**Background**
Our indoor toy range lacks a small craft that a beginner can fly in a living room. We want a palm-sized quadcopter with propeller guards, for children from eight up. It will be sold with our existing 2.4 GHz handset and USB charging lead. We are a toy maker with moulding, metal pressing, die cutting, printing, board assembly and packing lines and a tool room. Outside suppliers provide motors, cells, springs, castings, fasteners and wire.

**Goals**
- Size class: 55 mm, nominal, over opposite motor housings.
- About 5 minutes of flight per charge, and a recharge within 45 minutes.
- Control at 20 m indoors.
- A flat wall met from any side touches a guard before a blade.
- The pilot can tell nose from tail in flight.
- Guards and propellers can be changed without tools.

**Constraints**
- 100,000 a year, at a cheap toy's price. Cost comes before finish.
- With guards on, it fits a box tray of 100 × 100 × 30 mm.
- Flying mass at most 17 g. No payload.
- The charging lead holds the charge control. It gives 0.3 A to one 3.7 V lithium cell through a two-pin PicoBlade plug at 1.25 mm pitch.
- Our flight firmware is carried over. It expects 50,000 rpm at the propellers at full throttle and a mean draw of 6.7 W.
- An on/off switch on the craft cuts power to the drives.
- It survives repeated falls from 1 m onto a hard floor.
- Dry indoor use. Toy safety (EN 71-1, EN IEC 62115) and 2.4 GHz radio rules apply, and the cell must not be reachable without a tool.

## Design

**What five minutes costs**

The mean draw of 6.7 W at 3.7 V is 1.8 A. Five minutes of that is 1.8 × 5/60 = 0.15 Ah, so the cell must hold 150 mAh. A 100 mAh cell would save height but give 3.3 minutes. I take a stock 751620 pouch, 16 × 20 × 7.5 mm and 3.9 g, which is the heaviest piece in the craft.

My mass budget is 13 g. The pieces as sized add up to nearer 14.6 g by estimate, so I use 14.6 g for loads.

**Four rotors inside 55 mm**

With motors 23 mm from the centre and housings of 4.6 mm radius, opposite housings span 55.2 mm. Neighbouring rotors are then 23 × √2 = 32.5 mm apart. A 31.4 mm propeller leaves 1.1 mm between tips, so there is hardly any room for a larger one.

That settles the drive. A reduction gear pays when it turns a larger, slower propeller. Here the propeller would still need 50,000 rpm, the motor would have to run faster, and each arm would gain a gear pair. I drive each propeller straight from the motor shaft.

The nose lies between two arms, and diagonal rotors turn the same way, so yaw comes from the speed difference between the diagonals.

**Motor and propeller**

The motor is a bought 6 × 12 mm coreless brushed type with a 1.8 ohm winding.
- At 50,000 rpm (5,236 rad/s) and 0.8 A, the back-voltage is 3.7 − 0.8 × 1.8 = 2.26 V.
- Torque is 2.26 / 5,236 × 0.8 = 0.35 mN m, which is the full-throttle need. Hover needs about half that, by estimate.
- Hover is expected near 34,000 rpm. Thrust rises with speed squared, so full speed gives (50/34)² = 2.2 times the hover lift at 13 g, and about 1.9 times at 14.6 g.

Two sintered bushes carry the shaft. The propeller's lift runs through the commutator hub to the lower bush, then from the can into the upper shell.

The propellers are PA6, with blades tapering from 0.8 mm at the root to 0.3 mm at the tip. A 0.75 mm bore, 0.8 mm long, grips the 0.8 mm shaft below a step that stops the shaft. I expect about 20 N on and off. The bore is held to ±0.03 mm, because grip depends on it.

**The board is the frame**

A moulded frame with a small separate board would need one more piece and eight motor leads running the length of the arms. Instead, one X-shaped FR4 board, 0.8 mm thick, carries the circuit and ties the arms together. Each motor passes through a 6.1 mm hole in it.

The weak section is at the screw hole, 15.3 mm out, where 4.4 mm of width remains. If the craft lands on one motor and stops at 100 g, the force is 14.3 N on a 7.7 mm lever. That makes 110 N mm / (4.4 × 0.8² / 6) = 235 MPa in the board alone. FR4 breaks in bending at roughly 350 MPa, and the edge of the hole sees more than this mean stress. A fall from 1 m also stops at 100 g only over 1,000 / 100 = 10 mm, and a hard floor gives far less. The shells clamp the board on both faces and share the load, but it isn't shown that this is enough. The arm must be worked out together with its shells before release, and thickened if it falls short.

**Where the cell goes**

Above the board, the cell's corners would lie 12.8 mm from the centre, under blades that sweep in to 7.3 mm. The motors would have to rise to clear it. Below the board, it mostly uses height that the hanging motors already take.

From the floor the stack is 0.5 mm gap, 0.9 mm belly, 7.5 mm cell, 0.1 mm tape, 0.7 mm for swelling and 0.6 mm for board parts. The board therefore sits at 10.3 mm and the propeller hubs end at 23.0 mm. Two foam pads bridge the gap over the cell, and polyimide tape keeps the pouch off the circuit.

**Two shells without slides**

The lower shell is PP, because its four snap loops must stretch over catches and recover. It has a tray under the board, the cell's belly and a four-legged cage for each motor. The cage grips the 6 mm can at 5.92 mm, and its legs run on as feet.

The upper shell is ABS, which is stiff and takes a gloss. Its caps seat the motors against lift. At this volume both are injection moulded. All side openings are shaped so that core and cavity shut on each other, which keeps the tools simple. Four 1.2 mm screws from below back up the loops and keep the cell behind a tool.

**Guards that meet the wall first**

A full ring round each propeller does not fit: from a blade tip to the midline between two rotors there is only 0.6 mm. A single cage round the craft would have to be replaced whole after one break. I use four separate PP guards, each with three spokes and an open rail.

With four arms, a flat wall always arrives within 45° of one of them. Each rail covers 54.5° either side of its arm, so the wall lands on the rail and not on its open end. The rail runs at about 20 mm radius against the blade's 15.7 mm. Each collar is keyed and held by two ramped barbs, and a fingernail notch in the cap releases it.

**Power, leads and a blocked propeller**

The slide switch is rated at 0.3 A, so it works a load switch on the board that carries the motor current. The charging socket hangs under a tail tab and goes straight to the cell. Motor leads, 0.45 mm thick, climb beside each can to pads under the same arm. The aerial is a 31 mm wire, a quarter wave at 2.4 GHz, curled under the dome.

One blocked motor draws 2.1 A, so with three at full throttle the cell gives 4.5 A. Its protection trips at 7.5 A and will not act. The stalled winding takes 2.1² × 1.8 = 7.9 W, and its 0.19 g of copper warms about 32 K in 0.3 s. The firmware must cut that motor within this time. I still have to ask the buyer whether the carried-over firmware does; if not, it must be changed or the board needs a cut-off for each motor.

**Making and putting together**

The guards, propellers and switch knob are also moulded. One tool for each propeller hand runs both orange and white. The pads are die cut, and the board is routed and reflowed on both faces.

1. Lay the upper shell on its back and put the finished board on it.
2. Drop in the motors and solder their leads to the open underside.
3. Stick on the pads, solder the taped cell's leads and swing the cell over.
4. Press on the lower shell and drive the screws.
5. Glue on the knob, then press on guards and propellers, supporting each motor from below.

Replacing a motor or cell needs a screwdriver and a soldering iron.

**Check against the brief**

The changes to guards, motor and cell below are not yet in the model that follows. All three hold up its release, the guards because a child could be hurt. Mass, tray size, mean draw, flight time, recharge and the figures for a blocked motor are given without these changes and must be worked out again with them.

- 55 mm class: met nominally, 55.2 mm over the housings. The snap loops reach 56.9 mm.
- Tray: met, 87.7 × 87.7 × 23.0 mm.
- Mass under 17 g: met by estimate at 14.6 g, over my own 13 g budget.
- Mean draw of 6.7 W: missed by estimate and to be tested, since hover power rises with mass to the power 1.5, which gives about 6.7 × (14.6 / 13)^1.5 = 8.0 W. Can the buyer's firmware take that?
- Five minutes: missed by estimate and to be tested, at 0.15 × 3.7 × 60 / 8.0 = 4.2 minutes. It uses the cell's whole rated charge, with no reserve. A larger cell is needed, sized together with mass and motor; it adds weight and charging time. Five minutes take 8.0 × 5 / 60 / 3.7 = 0.18 Ah, and 45 minutes on the lead give back at most 0.3 × 45 / 60 = 0.225 Ah, which leaves little for reserve and added mass.
- Recharge: 0.15 Ah / 0.3 A = 30 minutes, plus the taper at the end. To be tested. This charges the cell at 0.3 / 0.15 = 2C, for which I have no rating yet: its supplier must confirm that rate, or another cell is needed.
- 50,000 rpm: missed with all four motors at full throttle. Even a full cell then gives 4.2 − 3.2 × 0.2 = 3.56 V, below the motor's 3.7 V rating. The motor needs a winding for a lower voltage, worked out from the loaded cell; it will draw more, also when blocked. Still to be checked are whether the cell's protection lets all four start together and whether a cut-off at 0.3 s is soon enough.
- Flat wall: met from all sides, with the rail 20.2 + 0.65 − 15.7 = 5.15 mm further out than the blade.
- Blades out of a child's reach: missed. The rail ends lie below the blades and the guards are open above, so a shelf edge or a finger can still reach a blade. The guards must enclose the blades so that a child's finger cannot touch them from any side. No wall fits between two propellers, so neighbouring guards must close against each other there; openings, mass, lost lift and a way to change propellers without tools have to be worked out.
- Charging lead and drive cut-off: met by the two-pin socket and the load switch.
- Tool-free changes: about 20 N each, to be tested, with damp nylon bores as the doubtful case. A guard comes off only after its propeller.
- Cell behind a tool: met.
- Nose and tail: orange propellers in front, white behind. To be tested in flight.
- Range, falls, toy and radio rules: to be tested, falls and toy rules with guards that enclose the blades, and falls only after the arm's strength is worked out.
- Price: not costed. 100,000 a year suits the chosen processes.

The belly clears the floor by only 0.5 mm, so on carpet the craft may rest on it.

design.py (build123d, millimetres) builds the pieces and their assembly, and ends with product, the parts list, where each made piece names the folder of its shop programs. Its other words: bodies: what moves as one, the first standing still; joins: how the copies of a body hold; joints: a tree, each at 0 in the pose drawn; holds_by: the pair that keeps a setting, or hand, or load; stops: copies that meet at the end of a range; cables: drawn only; order: each copy with the way it comes from, and how far; show: about six seconds of the product at work; yearly: how many are made in a year; spec: the ratings, loads, sizes and flows of such a product; drives: what moves each axis; balances: it walks, flies, swims or balances; tolerances: datums, sizes and fits that matter, by piece.

FILE: design.py
"""Nano quadcopter, 55 mm class, with four propeller guards.

Shells, board and cell are built in the craft's own frame: X to the nose, Y to the left, arms on the diagonals; z is from the floor for the shells, and from their own underside for board and cell.
Guards, propellers and motors are built about their rotor's axis.
"""
import functools
from bisect import bisect
from itertools import accumulate
from math import copysign, cos, hypot, pi, radians, sin, sqrt, tan

from build123d import *


# Layout
HEADING = 225  # of the nose, from +x
ARM = 23  # centre to each rotor
ARM_ANGLES = (45, 315, 225, 135)  # front left, front right, rear right, rear left
BLADE_ANGLES = (3, 94, -1.5, 85.5)
WAIST = 10.1  # centre to each hollow flank
FLANK_R = 15
FLANK_CENTRE = WAIST + FLANK_R
POD_R = 4.6
DRAFT = 1.5
SHUT_OFF = 2.2  # where steel shuts on steel
PART_ROOM = 0.35  # between the shells and the switch or socket

# Cell: stock 751620 pouch of 150 mAh, lying across the craft with its sealed end to the left
CELL = (16, 20, 7.5)  # over all
CELL_X = 0.3
CELL_EDGE_R = 0.5
CELL_LEDGE = (2.5, 2)  # step over the tabs and the protection strip, where the leads lie: length, depth
CELL_LEAD_D = 0.9  # 26 AWG
CELL_PLAY = 0.25  # each side
SWELL = 0.7  # free over the taped pouch
TAPE_T = 0.1
TAPE_SKIRT = 3  # down the cell's tail face
PAD = (3, 7, 2)  # as cut
PAD_CORNER_R = 0.6
PAD_X = (6.6, -4.8)

GROUND_GAP = 0.5  # under the belly
BELLY_FLOOR = 0.9
UNDER_PARTS_H = 0.6  # tallest part on the board over the cell
CELL_Z = GROUND_GAP + BELLY_FLOOR
BOARD_Z = CELL_Z + CELL[2] + TAPE_T + SWELL + UNDER_PARTS_H
BOARD_T = 0.8
DECK = BOARD_Z + BOARD_T
CAP_SHOULDER_Z = DECK + 3.9

# Flight board
BOARD_CORNER_R = 0.5
TAIL_TAB = (12.1, 9.4)  # carries the charging socket clear of the cell: centre to its end, width; its corners stand out beside the hood
MOTOR_HOLE_D = 6.1
SCREW_AT = 15.3  # along each arm
SCREW_HOLE_D = 1.5
MOTOR_PAD = (18.2, 0.9)  # along and across each arm
CELL_PAD = (9.3, 7.3)  # minus ahead of the cell, plus as far behind the centre
AERIAL_PAD = (9.2, -6.2)  # ahead of the cell

# Motor: 0612 coreless, 6 x 12 with a 0.8 shaft
MOTOR_D = 6
MOTOR_L = 12
MOTOR_TOP = CAP_SHOULDER_Z + 0.3  # the can seats in its cap
MOTOR_Z = MOTOR_TOP - MOTOR_L
SHAFT_D = 0.8
SHAFT_OUT = 5
CAN_WALL = 0.2
CAN_EDGE_R = 0.6
END_CAP_H = 1.6
END_CAP_OUT = 0.5
MAGNET_D = 4.2
MAGNET_Z = (4, 10.6)
SLEEVE_D = 2
SLEEVE_Z = 3.4
THRUST_Z = 0.6
BRUSH_T = 0.15
BUSH_D = 1.6
BUSH_L = 1.2
WINDING_D = 5.2
WINDING_T = 0.25
WINDING_Z = (2.4, 11.2)
COMMUTATOR_D = 1.4
END_PLAY = 0.15  # of the rotor
LEAD_D = 0.45

# Upper shell
UPPER_WALL = 1
CROWN_H = 5.3  # over the deck, at the centre
NECK_H = 3.2  # over the deck, where an arm meets its pod
BAND_H = 1.3  # upright part of the side wall
SHOULDER_W = (6, 2.5)  # blend from side wall to crown: at the waist, at the neck
BLEND_R = 0.4  # where caps and hood meet the dome
CAP_SHOULDER_R = 4.4
CAP_EDGE_R = 0.25
SPIGOT_D = 7.1
SPIGOT_TOP = CAP_SHOULDER_Z + 1.5
CAP_HOLE_D = 4.1
CAP_BORE_D = 6.2
CAP_ROOM_Z = MOTOR_TOP - 1.8
KEY_W = 1.2
KEY_H = 0.7
KEY_FROM = 2.8
BARB_WINDOW = (1.8, 0.85)  # in each side of a spigot: width, height
NAIL_NOTCH = (2.4, 0.5)  # under the collar's outer edge, to prise a guard off: width, depth
CATCH_R = 5.1
CATCH_W = 3.3
CATCH_H = 1.2
CATCH_RAMP = (0.4, 0.6)  # lead-in under the catch: depth, height
HOOD_W = 5.8
HOOD_H = 3
HOOD_END = 10.7
HOOD_EDGE_R = 0.9
HOOD_END_R = 0.4
LEVER_WINDOW = (3.3, 1.4)
BOSS_D = 2.8
PILOT_D = 0.95
PILOT_DEPTH = 2.9

# Lower shell
LOWER_WALL = 0.8
TRAY_Z = BOARD_Z - 2.2
TRAY_EDGE_R = 1
BAY = (CELL[0] + 2 * CELL_PLAY, CELL[1] + 2 * CELL_PLAY)
BAY_DRAFT = 0.6
BAY_CORNER_R = 0.6
BAY_EDGE_R = 0.3
CRADLE_END = 11.9  # round the charging socket, from the centre
CRADLE_WALL = 1
LEG_W = 1.8  # at the floor
LEG_R = 3.8  # inner and outer legs
SIDE_LEG_R = 4.5
FOOT_R = 0.4
CAGE_D = 5.92  # grips the motor can
CAGE_GRIP_H = 2.5
CAGE_Z = MOTOR_Z - 0.3  # its floor
CAGE_FLOOR = 1.1
FOOT_INNER_R = 2.5  # the legs run on below that floor as feet
LEAD_ANGLE = 45  # each side of the arm, amid a window of the cage
LEAD_NOTCH = (1.3, 24)  # width, degrees between its round ends
LOOP_R = (4.7, 5.45)
LOOP_W = 6.6
LOOP_WINDOW_W = 4.2
LOOP_TOP = DECK + 2.6
LOOP_CORNER_R = 0.9
LOOP_EDGE_R = 0.3
LOOP_LEAD_IN = 0.45
CATCH_PLAY = 0.2
LOOP_BAR_Z = DECK + CATCH_H + CATCH_PLAY
SCREW_SEAT_Z = BOARD_Z - 0.6
COUNTERBORE_D = 2.6

# Guard, z from the collar's underside
COLLAR_D = 8.3
COLLAR_H = 2.25
COLLAR_EDGE_R = 0.6
COLLAR_OPENING_D = 5.2
COLLAR_GRIP = 0.04
BARB = (1.3, 0.2)  # width, reach into the spigot's window
BARB_RELEASE = 30  # its back, from the axis
SPOKE_D = 1.05
SPOKE_Z = 0.6
SPOKE_ANGLE = 54.5
SPOKE_KNEE = (18.8, 17.4)  # where it turns up: middle spoke, side spokes
SPOKE_BEND_R = 3.8
RAIL_D = 1.3
RAIL_R = 20.2
RAIL_Z = (6.8, 3)  # middle, ends

# Propeller, z from the hub's underside
PROP_D = 31.4
PROP_Z = MOTOR_TOP + 1.5
HUB_D = 2.9
HUB_H = 6.2
HUB_FLAT_D = 0.9
HUB_VENT_D = 0.4
PROP_BORE = (0.75, 0.8)  # stock bore for a 0.8 shaft, and the length that grips: about 20 N on and off
PROP_BORE_LIMIT = 0.03  # each way, so that the widest bore still grips
PROP_BORE_DEPTH = MOTOR_TOP + SHAFT_OUT - PROP_Z
PROP_GUIDE_D = 0.82  # below the grip
BLADE_Z = 4.3
BLADE_CAMBER = 0.07  # of the chord
BLADE_NOSE = 0.2  # of the chord, up to the full thickness
BLADE_EDGE = 0.2  # thickness of the trailing edge
BLADE = (  # radius, width in plan, pitch angle, thickness; the thickness is the least that the mould takes in nylon
    (0.7, 2.1, 26, 0.8), (2.2, 2.6, 24, 0.8), (3.8, 3.1, 21, 0.75), (5.5, 3.7, 18, 0.75), (7.3, 4.1, 16, 0.7), (9.2, 4.3, 14, 0.65),
    (11, 4.3, 12, 0.6), (12.6, 4.1, 11, 0.55), (14, 3.5, 10, 0.5), (15, 2.6, 10, 0.45), (15.5, 1.6, 10, 0.4), (PROP_D / 2, 0.7, 10, 0.3))

# Slide switch on the PCM12 land pattern, and its knob
SWITCH_X = -9  # its front face
SWITCH = (2.6, 6.7, 1.4)
LEVER = (3, 1.3, 0.8)
SLIDER = (1.6, 3.4, 1)
SWITCH_PINS = (2.25, -0.75, -2.25)
LEVER_Z = DECK + SWITCH[2] / 2
THROW = 1.5
KNOB_D = 3.5
KNOB_T = 1.5
KNOB_FLAT = SWITCH[2] / 2 - 0.15  # under its centre, where it runs over the board's tab
KNOB_PLAY = 0.1  # on the lever, for the glue

# Charging socket: Molex PicoBlade 53261-0271, two pins at 1.25
SOCKET_X = -12.3  # its mouth, about flush with the knob so that a plug's grip passes
SOCKET = (4.2, 4.25, 3.4)
SOCKET_EARS = (2.8, 7.65, 1.4)
EARS_BACK = 0.7  # from the mouth
SOCKET_PITCH = 1.25

# Aerial
AERIAL_D = 0.6
AERIAL_Z = (1.8, 3.5)  # over the deck: its upright foot, and its curl close under the crown
AERIAL_RUN = ((2.5, -4), (-3, -3.5), (-4.5, 1.5), (0.5, 4.5), (5.5, 1))  # a quarter wave with its foot

# Screws: TAPPING 1.2x4
SCREW_D = 1.2
SCREW_L = 4
SCREW_HEAD = (2.3, 1)

BASE = (Align.CENTER, Align.CENTER, Align.MIN)


def lean(height, angle=DRAFT):
    return height * tan(radians(angle))


def polar(r, angle, z=0.0):
    return Vector(r * cos(radians(angle)), r * sin(radians(angle)), z)


def arms(at=ARM):
    """A place on each arm, with X pointing outward."""
    return PolarLocations(at, 4, start_angle=45)


def turned(points, rounds=()):
    """A solid of revolution about Z through (r, z) points; rounds: (index of a corner, radius)."""
    with BuildPart() as part:
        with BuildSketch(Plane.XZ) as profile:
            Polygon(*points, align=None)
            for corner, radius in rounds:
                fillet(profile.vertices().sort_by_distance((*points[corner], 0))[0], radius)
        revolve(axis=Axis.Z)
    return part.part


def crown_height(x, y, flank_angle):
    """The upper skin over the deck: a shallow crown, blended into the side wall by an elliptic shoulder."""
    crown = CROWN_H - (CROWN_H - NECK_H) * (x * x + y * y) / (ARM - POD_R) ** 2
    width = SHOULDER_W[1] + (SHOULDER_W[0] - SHOULDER_W[1]) * cos(radians(2 * flank_angle)) ** 2
    inside = min(max(hypot(x - FLANK_CENTRE, y) - FLANK_R - lean(BAND_H), 0) / width, 1)
    return BAND_H + (crown - BAND_H) * sqrt(1 - (1 - inside) ** 2)


def skin_section(angle, wall):
    """A spline from the rim up to the arm's ridge, square to the flank, through points at even steps; with a wall, that of the inner face."""
    way = polar(1, 180 - angle)
    rim = Vector(FLANK_CENTRE, 0, DECK) + way * FLANK_R
    reach = FLANK_CENTRE / (way.Y - way.X) - FLANK_R
    depths = [lean(BAND_H) + (reach - lean(BAND_H)) * (k / 120) ** 2 for k in range(121)]
    line = [(0, 0), *((d, crown_height(*tuple(rim + way * d)[:2], angle)) for d in depths)]
    if wall:
        normals = [Vector(b[1] - a[1], a[0] - b[0]).normalized() for a, b in zip(line, line[1:])]
        inner = [(d + wall * n.X, z + wall * n.Y) for (d, z), n in zip(line[1:-1], normals[1:])]
        line = [(wall, 0), *(p for p in inner if p[0] < reach - 0.01), (reach, line[-1][1] - wall)]
    fine = [rim + way * d + Vector(0, 0, z) for d, z in line]
    run = [0, *accumulate((b - a).length for a, b in zip(fine, fine[1:]))]
    spots = [(bisect(run, s := run[-1] * k / 10) - 1, s) for k in range(1, 10)]
    points = [fine[0], *(fine[i] + (fine[i + 1] - fine[i]) * ((s - run[i]) / (run[i + 1] - run[i])) for i, s in spots), fine[-1]]
    ends = [(b - a).normalized() * (run[-1] / 10) for a, b in (fine[:2], (fine[-4], fine[-1]))]
    return Edge.make_spline(points, ends, parameters=list(range(11)), scale=False)


@functools.cache
def dome(wall=0.0):
    """The X-shaped upper body: half a flank is lofted from the waist into the pod, then mirrored and patterned."""
    sections = [skin_section(angle, wall) for angle in range(0, 55, 6)]
    half = Shell.make_loft([Wire([s]) for s in sections]).face()
    a, b = sections[-1] @ 0, sections[-1] @ 1
    foot = Vector(b.X, b.Y, DECK)
    end = Face(Wire([sections[-1], Edge.make_line(b, foot), Edge.make_line(foot, a)]))
    flank = [half, end, half.mirror(Plane.XZ), end.mirror(Plane.XZ)]
    faces = [f.rotate(Axis.Z, turn) for turn in range(0, 360, 90) for f in flank]
    rim = [e for f in faces for e in f.edges() if e.bounding_box().max.Z < DECK + 0.001]
    return Solid(Shell([*faces, Face(Wire(rim))])).fix()


def over_deck(edges):
    return [edge for edge in edges if edge.bounding_box().max.Z > DECK + 0.01]


def hood(inset=0.0):
    """The cover over the switch lever at the tail."""
    half, high = HOOD_W / 2 - inset, HOOD_H - inset
    with BuildPart() as part:
        with BuildSketch(Plane.YZ.offset(-HOOD_END + inset)) as front:
            Polygon((-half, DECK), (half, DECK), (half - lean(high), DECK + high), (lean(high) - half, DECK + high), align=None)
            fillet(front.vertices().group_by(Axis.Y)[-1], max(HOOD_EDGE_R - inset, 0.3))
        extrude(amount=4)
        split(bisect_by=Plane((-HOOD_END + inset + 0.01, 0, DECK), z_dir=(1, 0, -lean(1))))
        if not inset:
            fillet(over_deck(part.faces().sort_by(Axis.X)[0].edges()), HOOD_END_R)
    return part.part


@functools.cache
def upper_outside():
    cap = turned([(0, DECK), (POD_R, DECK), (CAP_SHOULDER_R, CAP_SHOULDER_Z), (SPIGOT_D / 2, CAP_SHOULDER_Z), (SPIGOT_D / 2, SPIGOT_TOP - 0.3),
                  (SPIGOT_D / 2 - 0.2, SPIGOT_TOP), (0, SPIGOT_TOP)], [(2, CAP_EDGE_R)])
    catch = turned([(0, DECK), (CATCH_R - CATCH_RAMP[0], DECK), (CATCH_R, DECK + CATCH_RAMP[1]), (CATCH_R - lean(CATCH_H - CATCH_RAMP[1]), DECK + CATCH_H), (0, DECK + CATCH_H)])
    with BuildPart() as pod:
        add(catch)
        with Locations((POD_R, 0, DECK)):
            Box(POD_R, CATCH_W, CATCH_H, align=BASE, mode=Mode.INTERSECT)
        add(cap)
        with Locations((-KEY_FROM - 1, 0, SPIGOT_TOP - KEY_H)):  # key slot for the guard
            Box(2, KEY_W, KEY_H, align=BASE, mode=Mode.SUBTRACT)
        with Locations((SPIGOT_D / 2 + 0.1, 0, CAP_SHOULDER_Z - NAIL_NOTCH[1])):
            Box(2, *NAIL_NOTCH, align=(Align.MIN, Align.CENTER, Align.MIN), mode=Mode.SUBTRACT)
    with BuildPart() as body:
        add(dome())
        add(hood())
        fillet(over_deck(body.edges(Select.NEW)), BLEND_R)
        with arms():
            add(pod.part)
        fillet(over_deck(body.edges(Select.NEW)), BLEND_R)
    return body.part


@functools.cache
def upper_room():
    """All that the core forms under the upper shell."""
    wide, bore, seat = POD_R - UPPER_WALL, CAP_BORE_D / 2, MOTOR_TOP
    socket = turned([(0, DECK), (wide, DECK), (wide - lean(CAP_ROOM_Z - DECK, 3), CAP_ROOM_Z), (bore, CAP_ROOM_Z + 0.5), (bore - 0.015, seat), (CAP_HOLE_D / 2 + lean(SPIGOT_TOP - seat), seat),
                     (CAP_HOLE_D / 2, SPIGOT_TOP), (0, SPIGOT_TOP)], [(4, CAN_EDGE_R - 0.05)])
    with BuildPart() as boss:
        with BuildSketch(Plane.XY.offset(DECK)):
            Circle(BOSS_D / 2)
            Rectangle(UPPER_WALL, 8)
        extrude(amount=CROWN_H, taper=-1)
    with BuildPart() as windows:  # a blade of the core runs up inside the cap and out through both sides of the spigot
        with BuildSketch(Plane.XY.offset(CAP_SHOULDER_Z)) as blade:
            Circle(SPIGOT_D / 2 + 0.06)
            Rectangle(BARB_WINDOW[0], 2 * SPIGOT_D, mode=Mode.INTERSECT)
        extrude(blade.sketch, BARB_WINDOW[1], taper=3)
        extrude(blade.sketch, DECK - CAP_SHOULDER_Z, taper=-0.6)
        with Locations((0, 0, seat - CAN_EDGE_R)):
            Cylinder(bore - 0.2, 2, align=BASE, mode=Mode.SUBTRACT)
    with BuildPart() as room:
        add(dome(UPPER_WALL))
        add(hood(UPPER_WALL))
        with BuildSketch(Plane.XY.offset(DECK)):  # room round the switch
            with Locations((SWITCH_X + SWITCH[0] / 2, 0)):
                Rectangle(SWITCH[0] + 2 * PART_ROOM, SWITCH[1] + 2 * PART_ROOM)
        extrude(amount=SWITCH[2] + PART_ROOM, taper=1)
        with arms():
            add(socket)
            add(windows.part)
        with arms(SCREW_AT):
            add(boss.part, mode=Mode.SUBTRACT)
            with Locations((0, 0, DECK)):
                Cylinder(PILOT_D / 2, PILOT_DEPTH, align=BASE)
                Cone(PILOT_D / 2 + 0.15, PILOT_D / 2, 0.2, align=BASE)
        with BuildSketch(Plane.XY.offset(DECK)):  # window for the switch lever
            with Locations((-HOOD_END + 0.7, 0)):
                Rectangle(2, LEVER_WINDOW[0])
        extrude(amount=LEVER_WINDOW[1], taper=SHUT_OFF)
    return room.part


def make_upper_shell():
    with BuildPart() as shell:
        add(upper_outside())
        add(upper_room(), mode=Mode.SUBTRACT)
    return shell.part


def tray(inset=0.0):
    """The shallow X under the board with its four pod rings; with an inset, the room inside it."""
    low, edge = TRAY_Z + inset, TRAY_EDGE_R - inset
    slant = lean(BOARD_Z - low)
    flank = turned([(0, low - 1), (FLANK_R + 2.5, low - 1), (FLANK_R + 2.5, low), (FLANK_R + inset + slant, low), (FLANK_R + inset, BOARD_Z), (0, BOARD_Z)], [(3, edge)])
    ring = turned([(0, low), (POD_R - inset - slant, low), (POD_R - inset, BOARD_Z), (0, BOARD_Z)], [(1, edge * 0.6)])
    with BuildPart() as part:
        with Locations((0, 0, low)):
            Cylinder(ARM - 2.6, BOARD_Z - low, align=BASE)
        with PolarLocations(FLANK_CENTRE, 4):
            add(flank, mode=Mode.SUBTRACT)
        with arms():
            add(ring)
    return part.part


def belly(wall=0.0, floor=0.0):
    """The cell bay, from its floor to the board; with a wall and a floor, the belly round it."""
    with BuildPart() as part:
        with BuildSketch(Plane.XY.offset(CELL_Z - floor)):
            with Locations((CELL_X, 0)):
                RectangleRounded(BAY[0] + 2 * wall, BAY[1] + 2 * wall, BAY_CORNER_R + wall)
        extrude(amount=BOARD_Z - CELL_Z + floor, taper=-BAY_DRAFT)
        fillet(part.edges().group_by(Axis.Z)[0], BAY_EDGE_R + wall)
    return part.part


def cradle():
    """Stands out from the belly's tail wall, round the charging socket."""
    floor = BOARD_Z - SOCKET[2] - PART_ROOM - CRADLE_WALL
    with BuildPart() as part:
        with BuildSketch(Plane.XY.offset(floor)):
            with Locations((-CRADLE_END, 0)):
                Rectangle(SOCKET[0], SOCKET[1] + 2 * (PART_ROOM + CRADLE_WALL), align=(Align.MIN, Align.CENTER))
        extrude(amount=TRAY_Z + LOWER_WALL - floor, taper=-DRAFT)
        fillet(part.edges().group_by(Axis.Z)[0].filter_by(Axis.X), FOOT_R)
    return part.part


def cage_windows():
    """The four windows between a cage's legs, formed by the cavity."""
    with BuildPart() as part:
        with BuildSketch():
            with GridLocations(LEG_W + 4, LEG_W + 4, 2, 2):
                Rectangle(4, 4)
        extrude(amount=TRAY_Z, taper=SHUT_OFF)
    return part.part


def window_outline():
    half = LOOP_WINDOW_W / 2
    wide = half + lean(LOOP_BAR_Z - TRAY_Z + 1, SHUT_OFF)
    with BuildSketch() as outline:
        Polygon((-wide, TRAY_Z - 1), (wide, TRAY_Z - 1), (half, LOOP_BAR_Z), (-half, LOOP_BAR_Z), align=None)
    return outline.sketch


def loop_window():
    """The opening under a snap loop's bar, formed by the cavity; the LED shines through it."""
    top, floor = LOOP_BAR_Z, TRAY_Z + LOWER_WALL
    ring = turned([(LEG_R + 0.05, TRAY_Z - 1), (LOOP_R[1] + 1, TRAY_Z - 1), (LOOP_R[1] + 0.2, top), (LOOP_R[0] - 0.2, top), (LEG_R + 0.05, floor)])
    with BuildPart() as part:
        with BuildSketch(Plane.YZ):
            add(window_outline())
        extrude(amount=LOOP_R[1] + 2)
        add(ring, mode=Mode.INTERSECT)
    return part.part


def lower_pod():
    """Legs and snap loop of one pod, before the loop's window is cut; X points outward."""
    inner, outer = LOOP_R
    sleeve = turned([(POD_R - 0.5, TRAY_Z), (outer - 0.25, TRAY_Z), (outer, BOARD_Z), (outer - lean(LOOP_TOP - BOARD_Z, 0.7), LOOP_TOP), (inner + LOOP_LEAD_IN - 0.1, LOOP_TOP),
                     (inner, LOOP_TOP - 0.6), (inner - lean(LOOP_TOP - BOARD_Z, 0.7), BOARD_Z), (POD_R - 0.5, BOARD_Z)], [(1, 0.5), (3, LOOP_EDGE_R)])
    with BuildPart() as loop:
        with BuildSketch(Plane.YZ) as outline:
            half = LOOP_W / 2
            side = [(half - lean(BOARD_Z - TRAY_Z), TRAY_Z), (half, BOARD_Z), (half - lean(LOOP_TOP - BOARD_Z), LOOP_TOP)]
            Polygon(*side, *((-y, z) for y, z in reversed(side)), align=None)
            fillet(outline.vertices().group_by(Axis.Y)[-1], LOOP_CORNER_R)
        extrude(amount=outer + 1)
        add(sleeve, mode=Mode.INTERSECT)
    with BuildPart() as side_legs:
        with BuildSketch(Plane.XY.offset(TRAY_Z + 0.5)):
            SlotOverall(2 * SIDE_LEG_R, LEG_W + 0.2, rotation=90)
        extrude(amount=-TRAY_Z - 0.5, taper=1)
        fillet(side_legs.edges().group_by(Axis.Z)[0], FOOT_R)
    with BuildPart() as pod:
        add(turned([(0, 0), (LEG_R - lean(TRAY_Z, 0.7), 0), (LEG_R, TRAY_Z + 0.3), (0, TRAY_Z + 0.3)], [(1, FOOT_R)]))
        add(cage_windows(), mode=Mode.SUBTRACT)
        add(side_legs.part)
        add(turned([(0, 0), (FOOT_INNER_R + lean(CAGE_Z, 3), 0), (FOOT_INNER_R, CAGE_Z - CAGE_FLOOR), (0, CAGE_Z - CAGE_FLOOR)], [(2, FOOT_R)]), mode=Mode.SUBTRACT)
        add(loop.part)
    return pod.part


@functools.cache
def lower_outside():
    with BuildPart() as body:
        add(tray())
        add(belly(LOWER_WALL, BELLY_FLOOR))
        add(cradle())
        with arms():
            add(lower_pod())
    return body.part


@functools.cache
def lower_room():
    """All that the core forms in the lower shell."""
    grip, entry = CAGE_D / 2, MOTOR_D / 2 + 0.1
    seat = turned([(0, CAGE_Z), (grip, CAGE_Z), (grip, MOTOR_Z + CAGE_GRIP_H), (entry, MOTOR_Z + CAGE_GRIP_H + 0.25), (entry + lean(2, 1), TRAY_Z + 0.4), (entry + 0.3, TRAY_Z + LOWER_WALL + 0.1), (0, TRAY_Z + LOWER_WALL + 0.1)])
    with BuildPart() as boss:
        with BuildSketch(Plane.XY.offset(BOARD_Z)):
            Circle(COUNTERBORE_D / 2 + LOWER_WALL)
            Rectangle(2.4, 7)
        extrude(amount=TRAY_Z - BOARD_Z, taper=-1)
    with BuildPart() as mouth:  # the ring is open under the loop
        with Locations((0, 0, TRAY_Z + LOWER_WALL)):
            Cone(POD_R - 0.35, POD_R - 0.3, BOARD_Z - TRAY_Z - LOWER_WALL, align=BASE)
        with BuildSketch(Plane.YZ):
            add(window_outline())
        extrude(amount=POD_R, mode=Mode.INTERSECT)
    with BuildPart() as notches:  # the two inner windows run on through the tray's floor, for the motor's leads
        with BuildSketch(Plane.XY.offset(TRAY_Z)):
            for side in (1, -1):
                SlotArc(CenterArc((0, 0), MOTOR_D / 2, 180 + side * LEAD_ANGLE - LEAD_NOTCH[1] / 2, LEAD_NOTCH[1], mode=Mode.PRIVATE), LEAD_NOTCH[0])
        extrude(amount=LOWER_WALL + 0.15, taper=-3)
    with BuildPart() as room:
        add(tray(LOWER_WALL))
        add(belly())
        with arms(SCREW_AT):
            add(boss.part, mode=Mode.SUBTRACT)
            with Locations((0, 0, SCREW_SEAT_Z)):
                Cylinder(SCREW_HOLE_D / 2, BOARD_Z - SCREW_SEAT_Z, align=BASE)
        with arms():
            add(seat)
            add(mouth.part)
            add(notches.part)
        for (_, width, depth), gap in ((SOCKET, PART_ROOM), (SOCKET_EARS, 0.2)):  # room for the charging socket, and for its ears with their solder
            with BuildSketch(Plane.XY.offset(BOARD_Z - depth - gap)):
                with Locations((SOCKET_X, 0)):
                    Rectangle(SOCKET[0] + 0.5, width + 2 * PART_ROOM, align=(Align.MIN, Align.CENTER))
            extrude(amount=depth + gap, taper=-SHUT_OFF)
    return room.part


@functools.cache
def lower_openings():
    """All that the cavity's pins form in the lower shell."""
    with BuildPart() as part:
        with arms():
            add(loop_window())
        with arms(SCREW_AT):
            with Locations((0, 0, TRAY_Z - 0.5)):
                Cone(COUNTERBORE_D / 2 + 0.03, COUNTERBORE_D / 2, SCREW_SEAT_Z - TRAY_Z + 0.5, align=BASE)
    return part.part


def make_lower_shell():
    with BuildPart() as shell:
        add(lower_outside())
        add(lower_room(), mode=Mode.SUBTRACT)
        add(lower_openings(), mode=Mode.SUBTRACT)
    return shell.part


def rail_path():
    """The guard's rail: an arc in a plane that rises outward."""
    return Edge.make_three_point_arc(polar(RAIL_R, -SPOKE_ANGLE, RAIL_Z[1]), polar(RAIL_R, 0, RAIL_Z[0]), polar(RAIL_R, SPOKE_ANGLE, RAIL_Z[1]))


def make_guard():
    r, bore, lip = COLLAR_D / 2, (SPIGOT_D - COLLAR_GRIP) / 2, SPIGOT_TOP - CAP_SHOULDER_Z + 0.05
    collar = turned([(bore + 0.15, 0), (r - 0.02, 0), (r, SPOKE_Z), (r - lean(COLLAR_H - SPOKE_Z), COLLAR_H), (COLLAR_OPENING_D / 2, COLLAR_H), (COLLAR_OPENING_D / 2 + 0.02, lip),
                     (bore, lip), (bore, 0.3)], [(3, COLLAR_EDGE_R), (4, 0.25)])
    tip = SPIGOT_D / 2 - BARB[1]
    top = BARB_WINDOW[1] - 0.03
    crest = top - BARB[1] / tan(radians(BARB_RELEASE))
    with BuildPart() as barbs:  # ramped both ways: a guard goes on and off with about 20 N
        add(turned([(bore + 0.1, 0.05), (bore + 0.3, 0.05), (bore + 0.3, top), (tip + BARB[1], top), (tip, crest), (tip, crest - 0.05)]))
        Box(BARB[0], COLLAR_D, 1, align=BASE, mode=Mode.INTERSECT)
    with BuildPart() as guard:
        add(collar)
        add(barbs.part)
        with Locations((-(KEY_FROM + 0.1 + r - 0.4) / 2, 0, lip - KEY_H + 0.1)):  # key
            Box(r - 0.4 - KEY_FROM - 0.1, KEY_W - 0.1, KEY_H, align=BASE)
        rail = rail_path()
        with BuildSketch(Plane(rail @ 0, z_dir=rail % 0)):
            Circle(RAIL_D / 2)
        sweep(path=rail)
        with Locations(*(Plane(rail @ end, z_dir=rail % end) for end in (0, 1))):
            Sphere(RAIL_D / 2 + 0.04)
        for angle in (0, SPOKE_ANGLE, -SPOKE_ANGLE):
            side = angle != 0
            with BuildLine() as spoke:
                FilletPolyline(polar(r - 0.35, angle, SPOKE_Z), polar(SPOKE_KNEE[side], angle, SPOKE_Z), polar(RAIL_R, angle, RAIL_Z[side]), radius=SPOKE_BEND_R)
            with BuildSketch(Plane(polar(r - 0.35, angle, SPOKE_Z), z_dir=polar(1, angle))):
                Circle(SPOKE_D / 2)
            sweep(path=spoke.wire())
    return guard.part


def camber_z(y, width, pitch):
    """Height of a blade's mean line: its leading edge is toward -Y and raised, so it lifts when it turns clockwise."""
    return BLADE_Z - lean(y, pitch) + BLADE_CAMBER * width * (1 - (2 * y / width) ** 2)


def blade_section(radius, width, pitch, thickness):
    """A cambered aerofoil across X, with a round nose, a hollow underside and a fine trailing edge."""
    points = []
    for k in range(-8, 9):
        aft = 1 - cos(k * pi / 16)
        nose = sqrt(1 - (1 - min(aft / BLADE_NOSE, 1)) ** 2)
        y, half = (aft - 0.5) * width, nose * (thickness - (thickness - BLADE_EDGE) * aft ** 4) / 2
        points.append((radius, y, camber_z(y, width, pitch) + copysign(half, k)))
    return Face(Wire([Edge.make_spline(points, parameters=list(range(17))), Edge.make_line(points[-1], points[0])]))


def make_propeller_a():
    """Clockwise from above. The shaft's end stops on the step under the vent."""
    r, bore, guide = HUB_D / 2, PROP_BORE[0] / 2, PROP_GUIDE_D / 2
    deep = PROP_BORE_DEPTH
    grip = deep - PROP_BORE[1]
    hub = turned([(guide + 0.2, 0), (r - 0.05, 0), (r, BLADE_Z - 1), (r, HUB_H), (HUB_VENT_D / 2, HUB_H), (HUB_VENT_D / 2 + 0.025, deep), (bore, deep), (bore, grip), (guide, grip - 0.15), (guide, 0.3)],
                 [(3, r - HUB_FLAT_D / 2), (1, 0.2)])
    with BuildPart() as blade:
        loft([blade_section(*row) for row in BLADE])
    with BuildPart() as propeller:
        add(hub)
        with PolarLocations(0, 2):
            add(blade.part)
    return propeller.part


def make_propeller_b():
    """Anticlockwise from above."""
    with BuildPart() as propeller:
        add(make_propeller_a())
        mirror(about=Plane.XZ, mode=Mode.REPLACE)
    return propeller.part


def make_knob():
    """X points into the craft, from the knob's back."""
    with BuildPart() as knob:
        with BuildSketch(Plane.YZ):
            Circle(KNOB_D / 2)
            split(bisect_by=Plane((0, -KNOB_FLAT, 0), z_dir=(0, 1, 0)))
        extrude(amount=-KNOB_T, taper=2)
        fillet(knob.edges().group_by(Axis.X)[0], 0.4)
        with BuildSketch(Plane.YZ):  # slot for the lever, open toward the board
            with Locations((0, (LEVER[2] + KNOB_PLAY) / 2)):
                Rectangle(LEVER[1] + KNOB_PLAY, KNOB_D / 2, align=(Align.CENTER, Align.MAX))
        extrude(amount=HOOD_END + PART_ROOM + SWITCH_X - LEVER[0], mode=Mode.SUBTRACT)
    return knob.part


def board_outline():
    with BuildSketch() as outline:
        Circle(ARM - 2.6)
        with PolarLocations(FLANK_CENTRE, 4):
            Circle(FLANK_R, mode=Mode.SUBTRACT)
        with arms():
            Circle(POD_R)
        Rectangle(*TAIL_TAB, align=(Align.MAX, Align.CENTER))
        fillet([v for v in outline.vertices() if ARM - POD_R < hypot(v.X, v.Y) < ARM - 3 or abs(abs(v.Y) - TAIL_TAB[1] / 2) < 0.01], BOARD_CORNER_R)
    return outline.sketch


def make_flight_board():
    with BuildPart() as board:
        extrude(board_outline(), BOARD_T)
        with arms():
            Hole(MOTOR_HOLE_D / 2)
        with arms(SCREW_AT):
            Hole(SCREW_HOLE_D / 2)
    return board.part


def make_motor_can():
    """Drawn steel can with the sleeve that carries magnet and bushes; z from the motor's base."""
    r, inner = MOTOR_D / 2, MOTOR_D / 2 - CAN_WALL
    with BuildPart() as can:
        add(turned([(inner, END_CAP_OUT), (r, END_CAP_OUT), (r, MOTOR_L), (BUSH_D / 2, MOTOR_L), (BUSH_D / 2, SLEEVE_Z), (SLEEVE_D / 2, SLEEVE_Z),
                    (SLEEVE_D / 2, MOTOR_L - CAN_WALL), (inner, MOTOR_L - CAN_WALL)], [(2, CAN_EDGE_R), (7, CAN_EDGE_R - CAN_WALL)]))
    return can.part


def tube(outer_d, inner_d, z0, z1):
    with BuildPart() as part:
        with BuildSketch(Plane.XY.offset(z0)):
            Circle(outer_d / 2)
            Circle(inner_d / 2, mode=Mode.SUBTRACT)
        extrude(amount=z1 - z0)
    return part.part


def make_motor_magnet():
    return tube(MAGNET_D, SLEEVE_D, *MAGNET_Z)


def make_motor_bush():
    return tube(BUSH_D, SHAFT_D + 0.03, 0, BUSH_L)


def make_motor_end_cap():
    """With its two wire brushes; its floor takes the shaft's end thrust."""
    r = MOTOR_D / 2 - CAN_WALL
    with BuildPart() as cap:
        add(turned([(0, 0), (r - 0.3, 0), (r, END_CAP_OUT), (r, END_CAP_H), (r - 0.7, END_CAP_H), (r - 0.7, THRUST_Z), (0, THRUST_Z)]))
        with Locations((0, 0, END_CAP_H - 0.4)):
            with GridLocations(0, COMMUTATOR_D + BRUSH_T + 0.02, 1, 2):
                Box(2 * r - 1.2, BRUSH_T, BRUSH_T)
    return cap.part


def make_motor_shaft():
    with BuildPart() as shaft:
        with Locations((0, 0, THRUST_Z)):
            Cylinder(SHAFT_D / 2, MOTOR_L + SHAFT_OUT - THRUST_Z, align=BASE)
        chamfer(shaft.edges().filter_by(GeomType.CIRCLE), 0.1)
    return shaft.part


def make_motor_winding():
    """Self-supporting copper cup on its commutator, whose hub takes the propeller's lift against the lower bush."""
    r, (low, top) = WINDING_D / 2, WINDING_Z
    with BuildPart() as winding:
        add(turned([(SHAFT_D / 2, THRUST_Z + 0.2), (COMMUTATOR_D / 2, THRUST_Z + 0.2), (COMMUTATOR_D / 2, low), (r, low), (r, top), (r - WINDING_T, top),
                    (r - WINDING_T, low + 0.5), (COMMUTATOR_D / 2, low + 0.5), (COMMUTATOR_D / 2, SLEEVE_Z - END_PLAY), (SHAFT_D / 2, SLEEVE_Z - END_PLAY)]))
    return winding.part


def make_switch_case():
    """X from its front face into the craft, z from the board; the slider's travel ends at the walls of its pocket."""
    with BuildPart() as case:
        Box(*SWITCH, align=(Align.MIN, Align.CENTER, Align.MIN))
        with Locations((SWITCH[0] / 2, 0, SWITCH[2] / 2)):
            Box(SLIDER[0] + 0.1, SLIDER[1] + THROW, SLIDER[2] + 0.06, mode=Mode.SUBTRACT)
        with Locations((0, 0, SWITCH[2] / 2)):
            Box(SWITCH[0], LEVER[1] + THROW + 0.1, LEVER[2] + 0.06, mode=Mode.SUBTRACT)
        with Locations(*((SWITCH[0], y, 0) for y in SWITCH_PINS)):
            Box(0.9, 0.4, 0.15, align=(Align.MIN, Align.CENTER, Align.MIN))
    return case.part


def make_switch_slider():
    with BuildPart() as slider:
        with Locations((SWITCH[0] / 2, 0, 0)):
            Box(*SLIDER)
        with Locations((-LEVER[0], 0, 0)):
            Box(LEVER[0] + SWITCH[0] / 2, *LEVER[1:], align=(Align.MIN, Align.CENTER, Align.CENTER))
    return slider.part


def make_charging_socket():
    """X from its mouth into the craft; it hangs under the board, which lies at z = 0."""
    hanging = (Align.MIN, Align.CENTER, Align.MAX)
    with BuildPart() as socket:
        Box(*SOCKET, align=hanging)
        with Locations((EARS_BACK, 0, 0)):
            Box(*SOCKET_EARS, align=hanging)
        with Locations((0, 0, -0.5)):
            Box(SOCKET[0] - 1, SOCKET[1] - 0.9, SOCKET[2] - 1, align=hanging, mode=Mode.SUBTRACT)
        with GridLocations(0, SOCKET_PITCH, 1, 2):
            with Locations((0.9, 0, -1.6)):
                Box(SOCKET[0] - 1.5, 0.3, 0.5, align=hanging)
            with Locations((SOCKET[0], 0, 0)):
                Box(1, 0.3, 0.2, align=hanging)
    return socket.part


def make_cell():
    with BuildPart() as cell:
        Box(*CELL, align=BASE)
        fillet(cell.edges(), CELL_EDGE_R)
        with Locations((0, CELL[1] / 2, CELL[2])):
            Box(CELL[0], *CELL_LEDGE, align=(Align.CENTER, Align.MAX, Align.MAX), mode=Mode.SUBTRACT)
    return cell.part


def make_cell_tape():
    """The barrier between the pouch and the board's parts: over its whole top, and down its tail face past the charging socket; in the cell's frame."""
    half, top = CELL[0] / 2, CELL[2]
    with BuildPart() as tape:
        with BuildSketch(Plane.XZ.offset(CELL[1] / 2)):
            with Locations((0, top / 2)):
                RectangleRounded(CELL[0] + 2 * TAPE_T, top + 2 * TAPE_T, CELL_EDGE_R + TAPE_T)
                RectangleRounded(CELL[0], top, CELL_EDGE_R, mode=Mode.SUBTRACT)
            with Locations((half - CELL_EDGE_R, top - TAPE_SKIRT)):
                Rectangle(CELL[0] + 1, top, align=(Align.MAX, Align.MIN), mode=Mode.INTERSECT)
        extrude(amount=CELL_LEDGE[0] - CELL[1])
    return tape.part


def make_cell_pad():
    with BuildPart() as pad:
        with BuildSketch():
            RectangleRounded(*PAD[:2], PAD_CORNER_R)
        extrude(amount=PAD[2])
    return pad.part


def make_aerial():
    """z from the deck; its stripped end in the board's hole is left out"""
    with BuildPart() as aerial:
        with BuildLine() as run:
            FilletPolyline((*AERIAL_PAD, 0), (*AERIAL_PAD, AERIAL_Z[0]), *((x, y, AERIAL_Z[1]) for x, y in AERIAL_RUN), radius=1.2)
        with BuildSketch():
            with Locations(AERIAL_PAD):
                Circle(AERIAL_D / 2)
        sweep(path=run.wire())
    return aerial.part


def make_screw():
    """TAPPING 1.2x4, pan head with a cross recess."""
    r, head = SCREW_D / 2, SCREW_HEAD[0] / 2
    with BuildPart() as screw:
        add(turned([(0, -SCREW_L), (0.1, -SCREW_L), (r, 0.8 * SCREW_D - SCREW_L), (r, 0), (head, 0), (head, SCREW_HEAD[1]), (0, SCREW_HEAD[1])], [(5, 0.42)]))
        with Locations((0, 0, SCREW_HEAD[1])):
            with PolarLocations(0, 2, angular_range=180):
                Box(1.2, 0.3, 1, mode=Mode.SUBTRACT)
    return screw.part


CRAFT = Rot(0, 0, HEADING)
PODS = [CRAFT * Location(polar(ARM, angle), (0, 0, angle)) for angle in ARM_ANGLES]
ROTORS = ("front left", "front right", "rear right", "rear left")
PROPELLERS = ("Orange propeller A-1", "Orange propeller B-1", "White propeller A-1", "White propeller B-1")


def point(place, *xyz):
    return [round(v, 3) for v in (place * Pos(*xyz)).position]


def way(place, *xyz):
    return [round(v, 3) for v in ((place * Pos(*xyz)).position - place.position).normalized()]


def motor_lead(pod, side, colour):
    """From the end cap through a window of the cage, straight up beside the can and through its notch to a pad under the arm."""
    angle, beside = 180 - side * LEAD_ANGLE, (MOTOR_D + LEAD_D) / 2 + 0.05
    run = [(polar(1.9, angle, MOTOR_Z - LEAD_D / 2), polar(1, angle, -0.5)), (polar(beside, angle, MOTOR_Z + 1), (0, 0, 1)), (polar(beside, angle, TRAY_Z + 0.4), (0, 0, 1)),
           (polar(beside + 0.05, 180 - side * 27, BOARD_Z - 0.55), (-0.6, -side, 0.4)), ((MOTOR_PAD[0] - ARM, side * MOTOR_PAD[1], BOARD_Z - LEAD_D / 2), (-1, -side * 0.1, 0))]
    return {"d": LEAD_D, "finish": f"{colour} plastic", "through": [["frame", point(pod, *at), way(pod, *to)] for at, to in run]}


def cell_lead(side, colour):
    """Along the step of the sealed end, past the other lead, to the hole at the far corner: long enough to solder with the cell swung aside."""
    lane, low = (CELL[1] - CELL_LEDGE[0]) / 2 - side * 0.55, CELL_Z + CELL[2] - CELL_LEDGE[1] + CELL_LEAD_D / 2
    run = [((-side * 6, lane, low), (side, 0, 0)), ((side * 2.5, lane, low), (side, 0, 0)), ((side * 7.8, CELL_PAD[1] + 0.9, BOARD_Z - 0.9), (side, -0.4, 0.35)),
           ((side * CELL_PAD[0], CELL_PAD[1], BOARD_Z - CELL_LEAD_D / 2), (side, -0.7, 0.3))]
    return {"d": CELL_LEAD_D, "finish": f"{colour} rubber", "through": [["frame", point(CRAFT, *at), way(CRAFT, *to)] for at, to in run]}

if __name__ == "__main__":
    motors = [pod * Pos(0, 0, MOTOR_Z) for pod in PODS]
    motors_a, motors_b = motors[::2], motors[1::2]
    hubs = [Location(pod.position + Vector(0, 0, PROP_Z), (0, 0, angle)) for pod, angle in zip(PODS, BLADE_ANGLES)]
    guard, propeller_a, propeller_b, screw = make_guard(), make_propeller_a(), make_propeller_b(), make_screw()
    can, magnet, bush, end_cap = make_motor_can(), make_motor_magnet(), make_motor_bush(), make_motor_end_cap()
    shaft, winding, pad = make_motor_shaft(), make_motor_winding(), make_cell_pad()
    assembly = Compound(children=[
        CRAFT * make_lower_shell(),  # Lower shell-1
        CRAFT * make_upper_shell(),  # Upper shell-1
        CRAFT * Pos(0, 0, BOARD_Z) * make_flight_board(),  # Flight board-1
        CRAFT * Pos(SWITCH_X, 0, DECK) * make_switch_case(),  # Switch case-1
        CRAFT * Pos(SWITCH_X, -THROW / 2, LEVER_Z) * make_switch_slider(),  # Switch slider-1
        CRAFT * Pos(-HOOD_END - PART_ROOM, -THROW / 2, LEVER_Z) * make_knob(),  # Switch knob-1
        CRAFT * Pos(SOCKET_X, 0, BOARD_Z) * make_charging_socket(),  # Charging socket-1
        CRAFT * Pos(0, 0, DECK) * make_aerial(),  # Aerial-1
        CRAFT * Pos(CELL_X, 0, CELL_Z) * make_cell(),  # Cell-1
        CRAFT * Pos(CELL_X, 0, CELL_Z) * make_cell_tape(),  # Insulating tape-1
        *[CRAFT * Pos(x, 0, BOARD_Z - PAD[2]) * pad for x in PAD_X],  # Cell pad
        *[place * can for place in motors_a],  # Motor can A
        *[place * magnet for place in motors_a],  # Motor magnet A
        *[place * Pos(0, 0, z) * bush for place in motors_a for z in (SLEEVE_Z, MOTOR_L - BUSH_L)],  # Motor bush A
        *[place * end_cap for place in motors_a],  # Motor end cap A
        *[place * shaft for place in motors_a],  # Motor shaft A
        *[place * winding for place in motors_a],  # Motor winding A
        *[place * can for place in motors_b],  # Motor can B
        *[place * magnet for place in motors_b],  # Motor magnet B
        *[place * Pos(0, 0, z) * bush for place in motors_b for z in (SLEEVE_Z, MOTOR_L - BUSH_L)],  # Motor bush B
        *[place * end_cap for place in motors_b],  # Motor end cap B
        *[place * shaft for place in motors_b],  # Motor shaft B
        *[place * winding for place in motors_b],  # Motor winding B
        *[pod * Location((SCREW_AT - ARM, 0, SCREW_SEAT_Z), (180, 0, 0)) * screw for pod in PODS],  # Shell screw
        *[pod * Pos(0, 0, CAP_SHOULDER_Z) * guard for pod in PODS],  # Guard
        hubs[0] * propeller_a,  # Orange propeller A-1
        hubs[1] * propeller_b,  # Orange propeller B-1
        hubs[2] * propeller_a,  # White propeller A-1
        hubs[3] * propeller_b,  # White propeller B-1
    ])

MOTOR = "coreless brushed DC motor 0612, 3.7 V, 1.8 ohm, 0.8 A at 50000 rpm, 2.1 A stalled"
MOTOR_HANDS = {"A": f"{MOTOR}, clockwise, red and blue leads", "B": f"{MOTOR}, anticlockwise, white and black leads"}
MOTOR_PARTS = {
    "can": {"material": "steel", "finish": "nickel", "grams": 0.45},
    "magnet": {"material": "NdFeB", "finish": "blackened steel", "grams": 0.5},
    "bush": {"material": "sintered bronze", "finish": "bronze", "grams": 0.01},
    "end cap": {"material": "PA6", "finish": "white plastic", "grams": 0.03},
    "shaft": {"material": "stainless steel 420", "finish": "steel", "grams": 0.06},
    "winding": {"material": "copper", "finish": "copper", "grams": 0.19},
}
MOTORS = (("A", 1), ("B", 1), ("A", 2), ("B", 2))  # hand and copy, in the order of the rotors
SLIDE_SWITCH = "slide switch SPDT, 3 mm side lever, surface mount, 0.3 A"
RED, ORANGE, WHITE = "#d8141e plastic", "#ff7420 plastic", "#f2f0ee plastic"
FOUR = (1, 2, 3, 4)
UP, DOWN = [0, 0, 1], [0, 0, -1]
LEAD_COLOURS = (("red", "blue"), ("white", "black"))  # plus and minus: clockwise motors, anticlockwise motors

product = {
    "name": "Nano quadcopter toy, 55 mm, with propeller guards",
    "yearly": 100000,
    "pieces": {
        "Lower shell": {"folder": "lower_shell", "material": "PP", "finish": RED},
        "Upper shell": {"folder": "upper_shell", "material": "ABS", "finish": RED},
        "Guard": {"folder": "guard", "material": "PP", "finish": WHITE},
        "Orange propeller A": {"folder": "propeller_a", "material": "PA6", "finish": ORANGE},
        "Orange propeller B": {"folder": "propeller_b", "material": "PA6", "finish": ORANGE},
        "White propeller A": {"folder": "propeller_a", "material": "PA6", "finish": WHITE},
        "White propeller B": {"folder": "propeller_b", "material": "PA6", "finish": WHITE},
        "Switch knob": {"folder": "knob", "material": "ABS", "finish": "black plastic"},
        "Flight board": {"folder": "flight_board", "material": "FR4", "finish": "#ecdcd2 plastic"},
        "Cell pad": {"folder": "cell_pad", "material": "foam", "finish": "black foam"},
        **{f"Motor {part} {hand}": {"bought": name, **data} for hand, name in MOTOR_HANDS.items() for part, data in MOTOR_PARTS.items()},
        "Switch case": {"bought": SLIDE_SWITCH, "material": "steel", "finish": "nickel", "grams": 0.06},
        "Switch slider": {"bought": SLIDE_SWITCH, "material": "PA6", "finish": "black plastic", "grams": 0.01},
        "Charging socket": {"bought": "Molex PicoBlade 53261-0271 socket, 2 pins, 1.25 mm pitch", "material": "PA6", "finish": "#efe8d4 plastic", "grams": 0.08},
        "Aerial": {"bought": "insulated wire 0.6 mm, 31 mm long, as 2.4 GHz aerial", "material": "copper", "finish": "#d9d9d4 plastic", "grams": 0.03},
        # The cell has two leads only, so its thermistor acts on its own protection strip
        "Cell": {"bought": "lithium polymer pouch cell 751620, 3.7 V 150 mAh (0.56 Wh), 25C and 50C for 10 s, with protection circuit that trips at 7.5 A, and thermistor", "finish": "aluminium", "grams": 3.9},
        "Insulating tape": {"bought": "polyimide adhesive tape 0.1 mm thick", "finish": "#d98a14 plastic", "grams": 0.04},
        "Shell screw": {"bought": "TAPPING 1.2x4"},
    },
    "tolerances": {
        f"{colour} propeller {hand}": {"features": [{"at": [0, 0, PROP_BORE_DEPTH - PROP_BORE[1] / 2], "d": PROP_BORE[0], "size": [-PROP_BORE_LIMIT, PROP_BORE_LIMIT]}]}
        for colour in ("Orange", "White") for hand in MOTOR_HANDS
    },
    "bodies": {
        "frame": ["Lower shell-1"],
        **{f"{name} rotor": [f"Motor shaft {hand}-{n}", f"Motor winding {hand}-{n}", propeller] for (hand, n), name, propeller in zip(MOTORS, ROTORS, PROPELLERS)},
        "switch": ["Switch slider-1", "Switch knob-1"],
    },
    "joins": [
        ["Upper shell-1", "Lower shell-1", "snap"],
        ["Switch case-1", "Flight board-1", "solder"],
        ["Charging socket-1", "Flight board-1", "solder"],
        ["Aerial-1", "Flight board-1", "solder"],
        *[[f"Cell pad-{n}", face, "glue"] for n in (1, 2) for face in ("Flight board-1", "Insulating tape-1")],  # adhesive on both faces
        ["Insulating tape-1", "Cell-1", "glue"],
        ["Switch knob-1", "Switch slider-1", "glue"],  # a drop of cyanoacrylate
        *[[f"Motor can {hand}-{n}", "Lower shell-1", "press"] for hand, n in MOTORS],
        *[[f"Guard-{n}", "Upper shell-1", "snap"] for n in FOUR],  # two ramped barbs; a nail in the notch takes a guard off
        *[[propeller, f"Motor shaft {hand}-{n}", "press"] for (hand, n), propeller in zip(MOTORS, PROPELLERS)],
    ],
    "joints": [
        *[{"name": name, "type": "hinge", "on": "frame", "moves": f"{name} rotor", "at": point(pod, 0, 0, MOTOR_TOP), "axis": axis}
          for name, pod, axis in zip(ROTORS, PODS, (DOWN, UP, DOWN, UP))],
        {"name": "power", "type": "slide", "on": "frame", "moves": "switch", "at": point(CRAFT, SWITCH_X, -THROW / 2, LEVER_Z), "axis": way(CRAFT, 0, 1, 0),
         "range": [0, THROW], "holds_by": ["Switch slider-1", "Switch case-1"]},  # on at 0; the switch has its own detent
    ],
    "stops": [{"joint": "power", "at": at, "between": ["Switch slider-1", "Switch case-1"]} for at in (0, THROW)],
    "drives": [{"joint": name, "by": [f"Motor can {hand}-{n}", f"Motor shaft {hand}-{n}"], "rated": 0.00025, "peak": 0.00035, "speed": 300000, "brake": False}
               for (hand, n), name in zip(MOTORS, ROTORS)],
    "balances": True,
    # Supply rails
    #   CELL: the pouch cell, 3.0 to 4.2 V behind about 0.2 ohm, by the red and black leads to J2 and J3; socket J1 charges it at 0.3 A from the USB lead, which holds the charge controller.
    #     It gives 1.8 A mean (12C), 3.2 A at full throttle (21C), 4.5 A with one propeller blocked (30C) and 6.3 A with all four at a stand (42C).
    #   VSW: CELL behind the load switch Q5, which slide switch SW1 turns on; it feeds motors, LEDs and regulator, so SW1 cuts the drives.
    #   +3V0: regulator U4, 3.0 V, 40 mA, for processor U1, inertial sensor U2 (I2C) and radio U3 (SPI, with the aerial on AE1).
    # Motors, 0.8 A each at full throttle and 2.1 A stalled, by two soldered leads from the end cap to the pads under their arm; Q1 to Q4 bear 7.9 A
    #   clockwise, red and blue: front left M1, by Q1 from PB5, and rear right M3, by Q3 from PA9.
    #   anticlockwise, white and black: front right M2, by Q2 from PA4, and rear left M4, by Q4 from PA15.
    # The motors have no brakes or encoders. A blocked one drops VSW by 0.4 V in its pulse and a running one by 0.16 V at most, which PA2 reads through R3 and R4.
    # Firmware has to stop them within 0.3 s of such a stall, at zero throttle, on lost signal and at 3.0 V; it is no part of this design
    "cables": [
        *[motor_lead(pod, side, colour) for k, pod in enumerate(PODS) for side, colour in zip((1, -1) if k % 2 else (-1, 1), LEAD_COLOURS[k % 2])],
        cell_lead(-1, "red"),
        cell_lead(1, "black"),
    ],
    # The upper shell lies on its back in a nest until the screws are in: its caps hold the motors upright, and back them when the lower shell is pressed on.
    "order": [
        {"put": ["Upper shell-1"]},
        {"group": "board", "steps": [  # switch and socket are reflowed with its other parts, not put on afterwards
            {"put": ["Flight board-1"]},
            {"put": ["Switch case-1", "Switch slider-1"], "from": UP, "travel": 10},
            {"put": ["Charging socket-1"], "from": DOWN, "travel": 10},
            {"put": ["Aerial-1"], "from": UP, "travel": 10}]},
        {"put": ["@board"], "from": DOWN, "travel": 15},
        # Each motor drops through the board onto its seat, leads toward the arm; they are drawn up beside the can and soldered to the open underside.
        *[{"put": [*(f"Motor {part} {hand}-{n}" for part in MOTOR_PARTS if part != "bush"), f"Motor bush {hand}-{2 * n - 1}", f"Motor bush {hand}-{2 * n}"],
           "from": DOWN, "travel": 25} for hand, n in MOTORS],
        {"put": ["Cell pad-1", "Cell pad-2"], "from": DOWN, "travel": 12},
        {"group": "taped cell", "steps": [{"put": ["Cell-1"]}, {"put": ["Insulating tape-1"], "from": UP, "travel": 8}]},
        # The cell's leads are soldered with the switch off and the cell lying aside; then it is swung over and stuck on its pads.
        {"put": ["@taped cell"], "from": DOWN, "travel": 15},
        {"put": ["Lower shell-1"], "from": DOWN, "travel": 20},
        {"put": [f"Shell screw-{n}" for n in FOUR], "from": DOWN, "travel": 15},
        {"put": ["Switch knob-1"], "from": way(CRAFT, -1, 0, 0), "travel": 20},
        {"put": [f"Guard-{n}" for n in FOUR], "from": UP, "travel": 12},
        {"put": list(PROPELLERS), "from": UP, "travel": 12},
    ],
    "show": [
        {"move": {"power": THROW}, "seconds": 0.4},
        {"move": {"power": 0}, "seconds": 0.4},
        {"light": True, "seconds": 0.4},
        {"move": {name: 720 for name in ROTORS}, "seconds": 1.5},
        {"move": {name: 3600 for name in ROTORS}, "seconds": 2, "steady": True},
        {"move": dict(zip(ROTORS, (5760, 5040, 5760, 5040))), "seconds": 1.3, "steady": True},
    ],
    "spec": {"grams": 13, "volts": 3.7, "watts": 6.7, "run_hours": 0.083, "size": [None, None, PROP_Z + HUB_H], "use": "toy", "rpm": 50000},
}
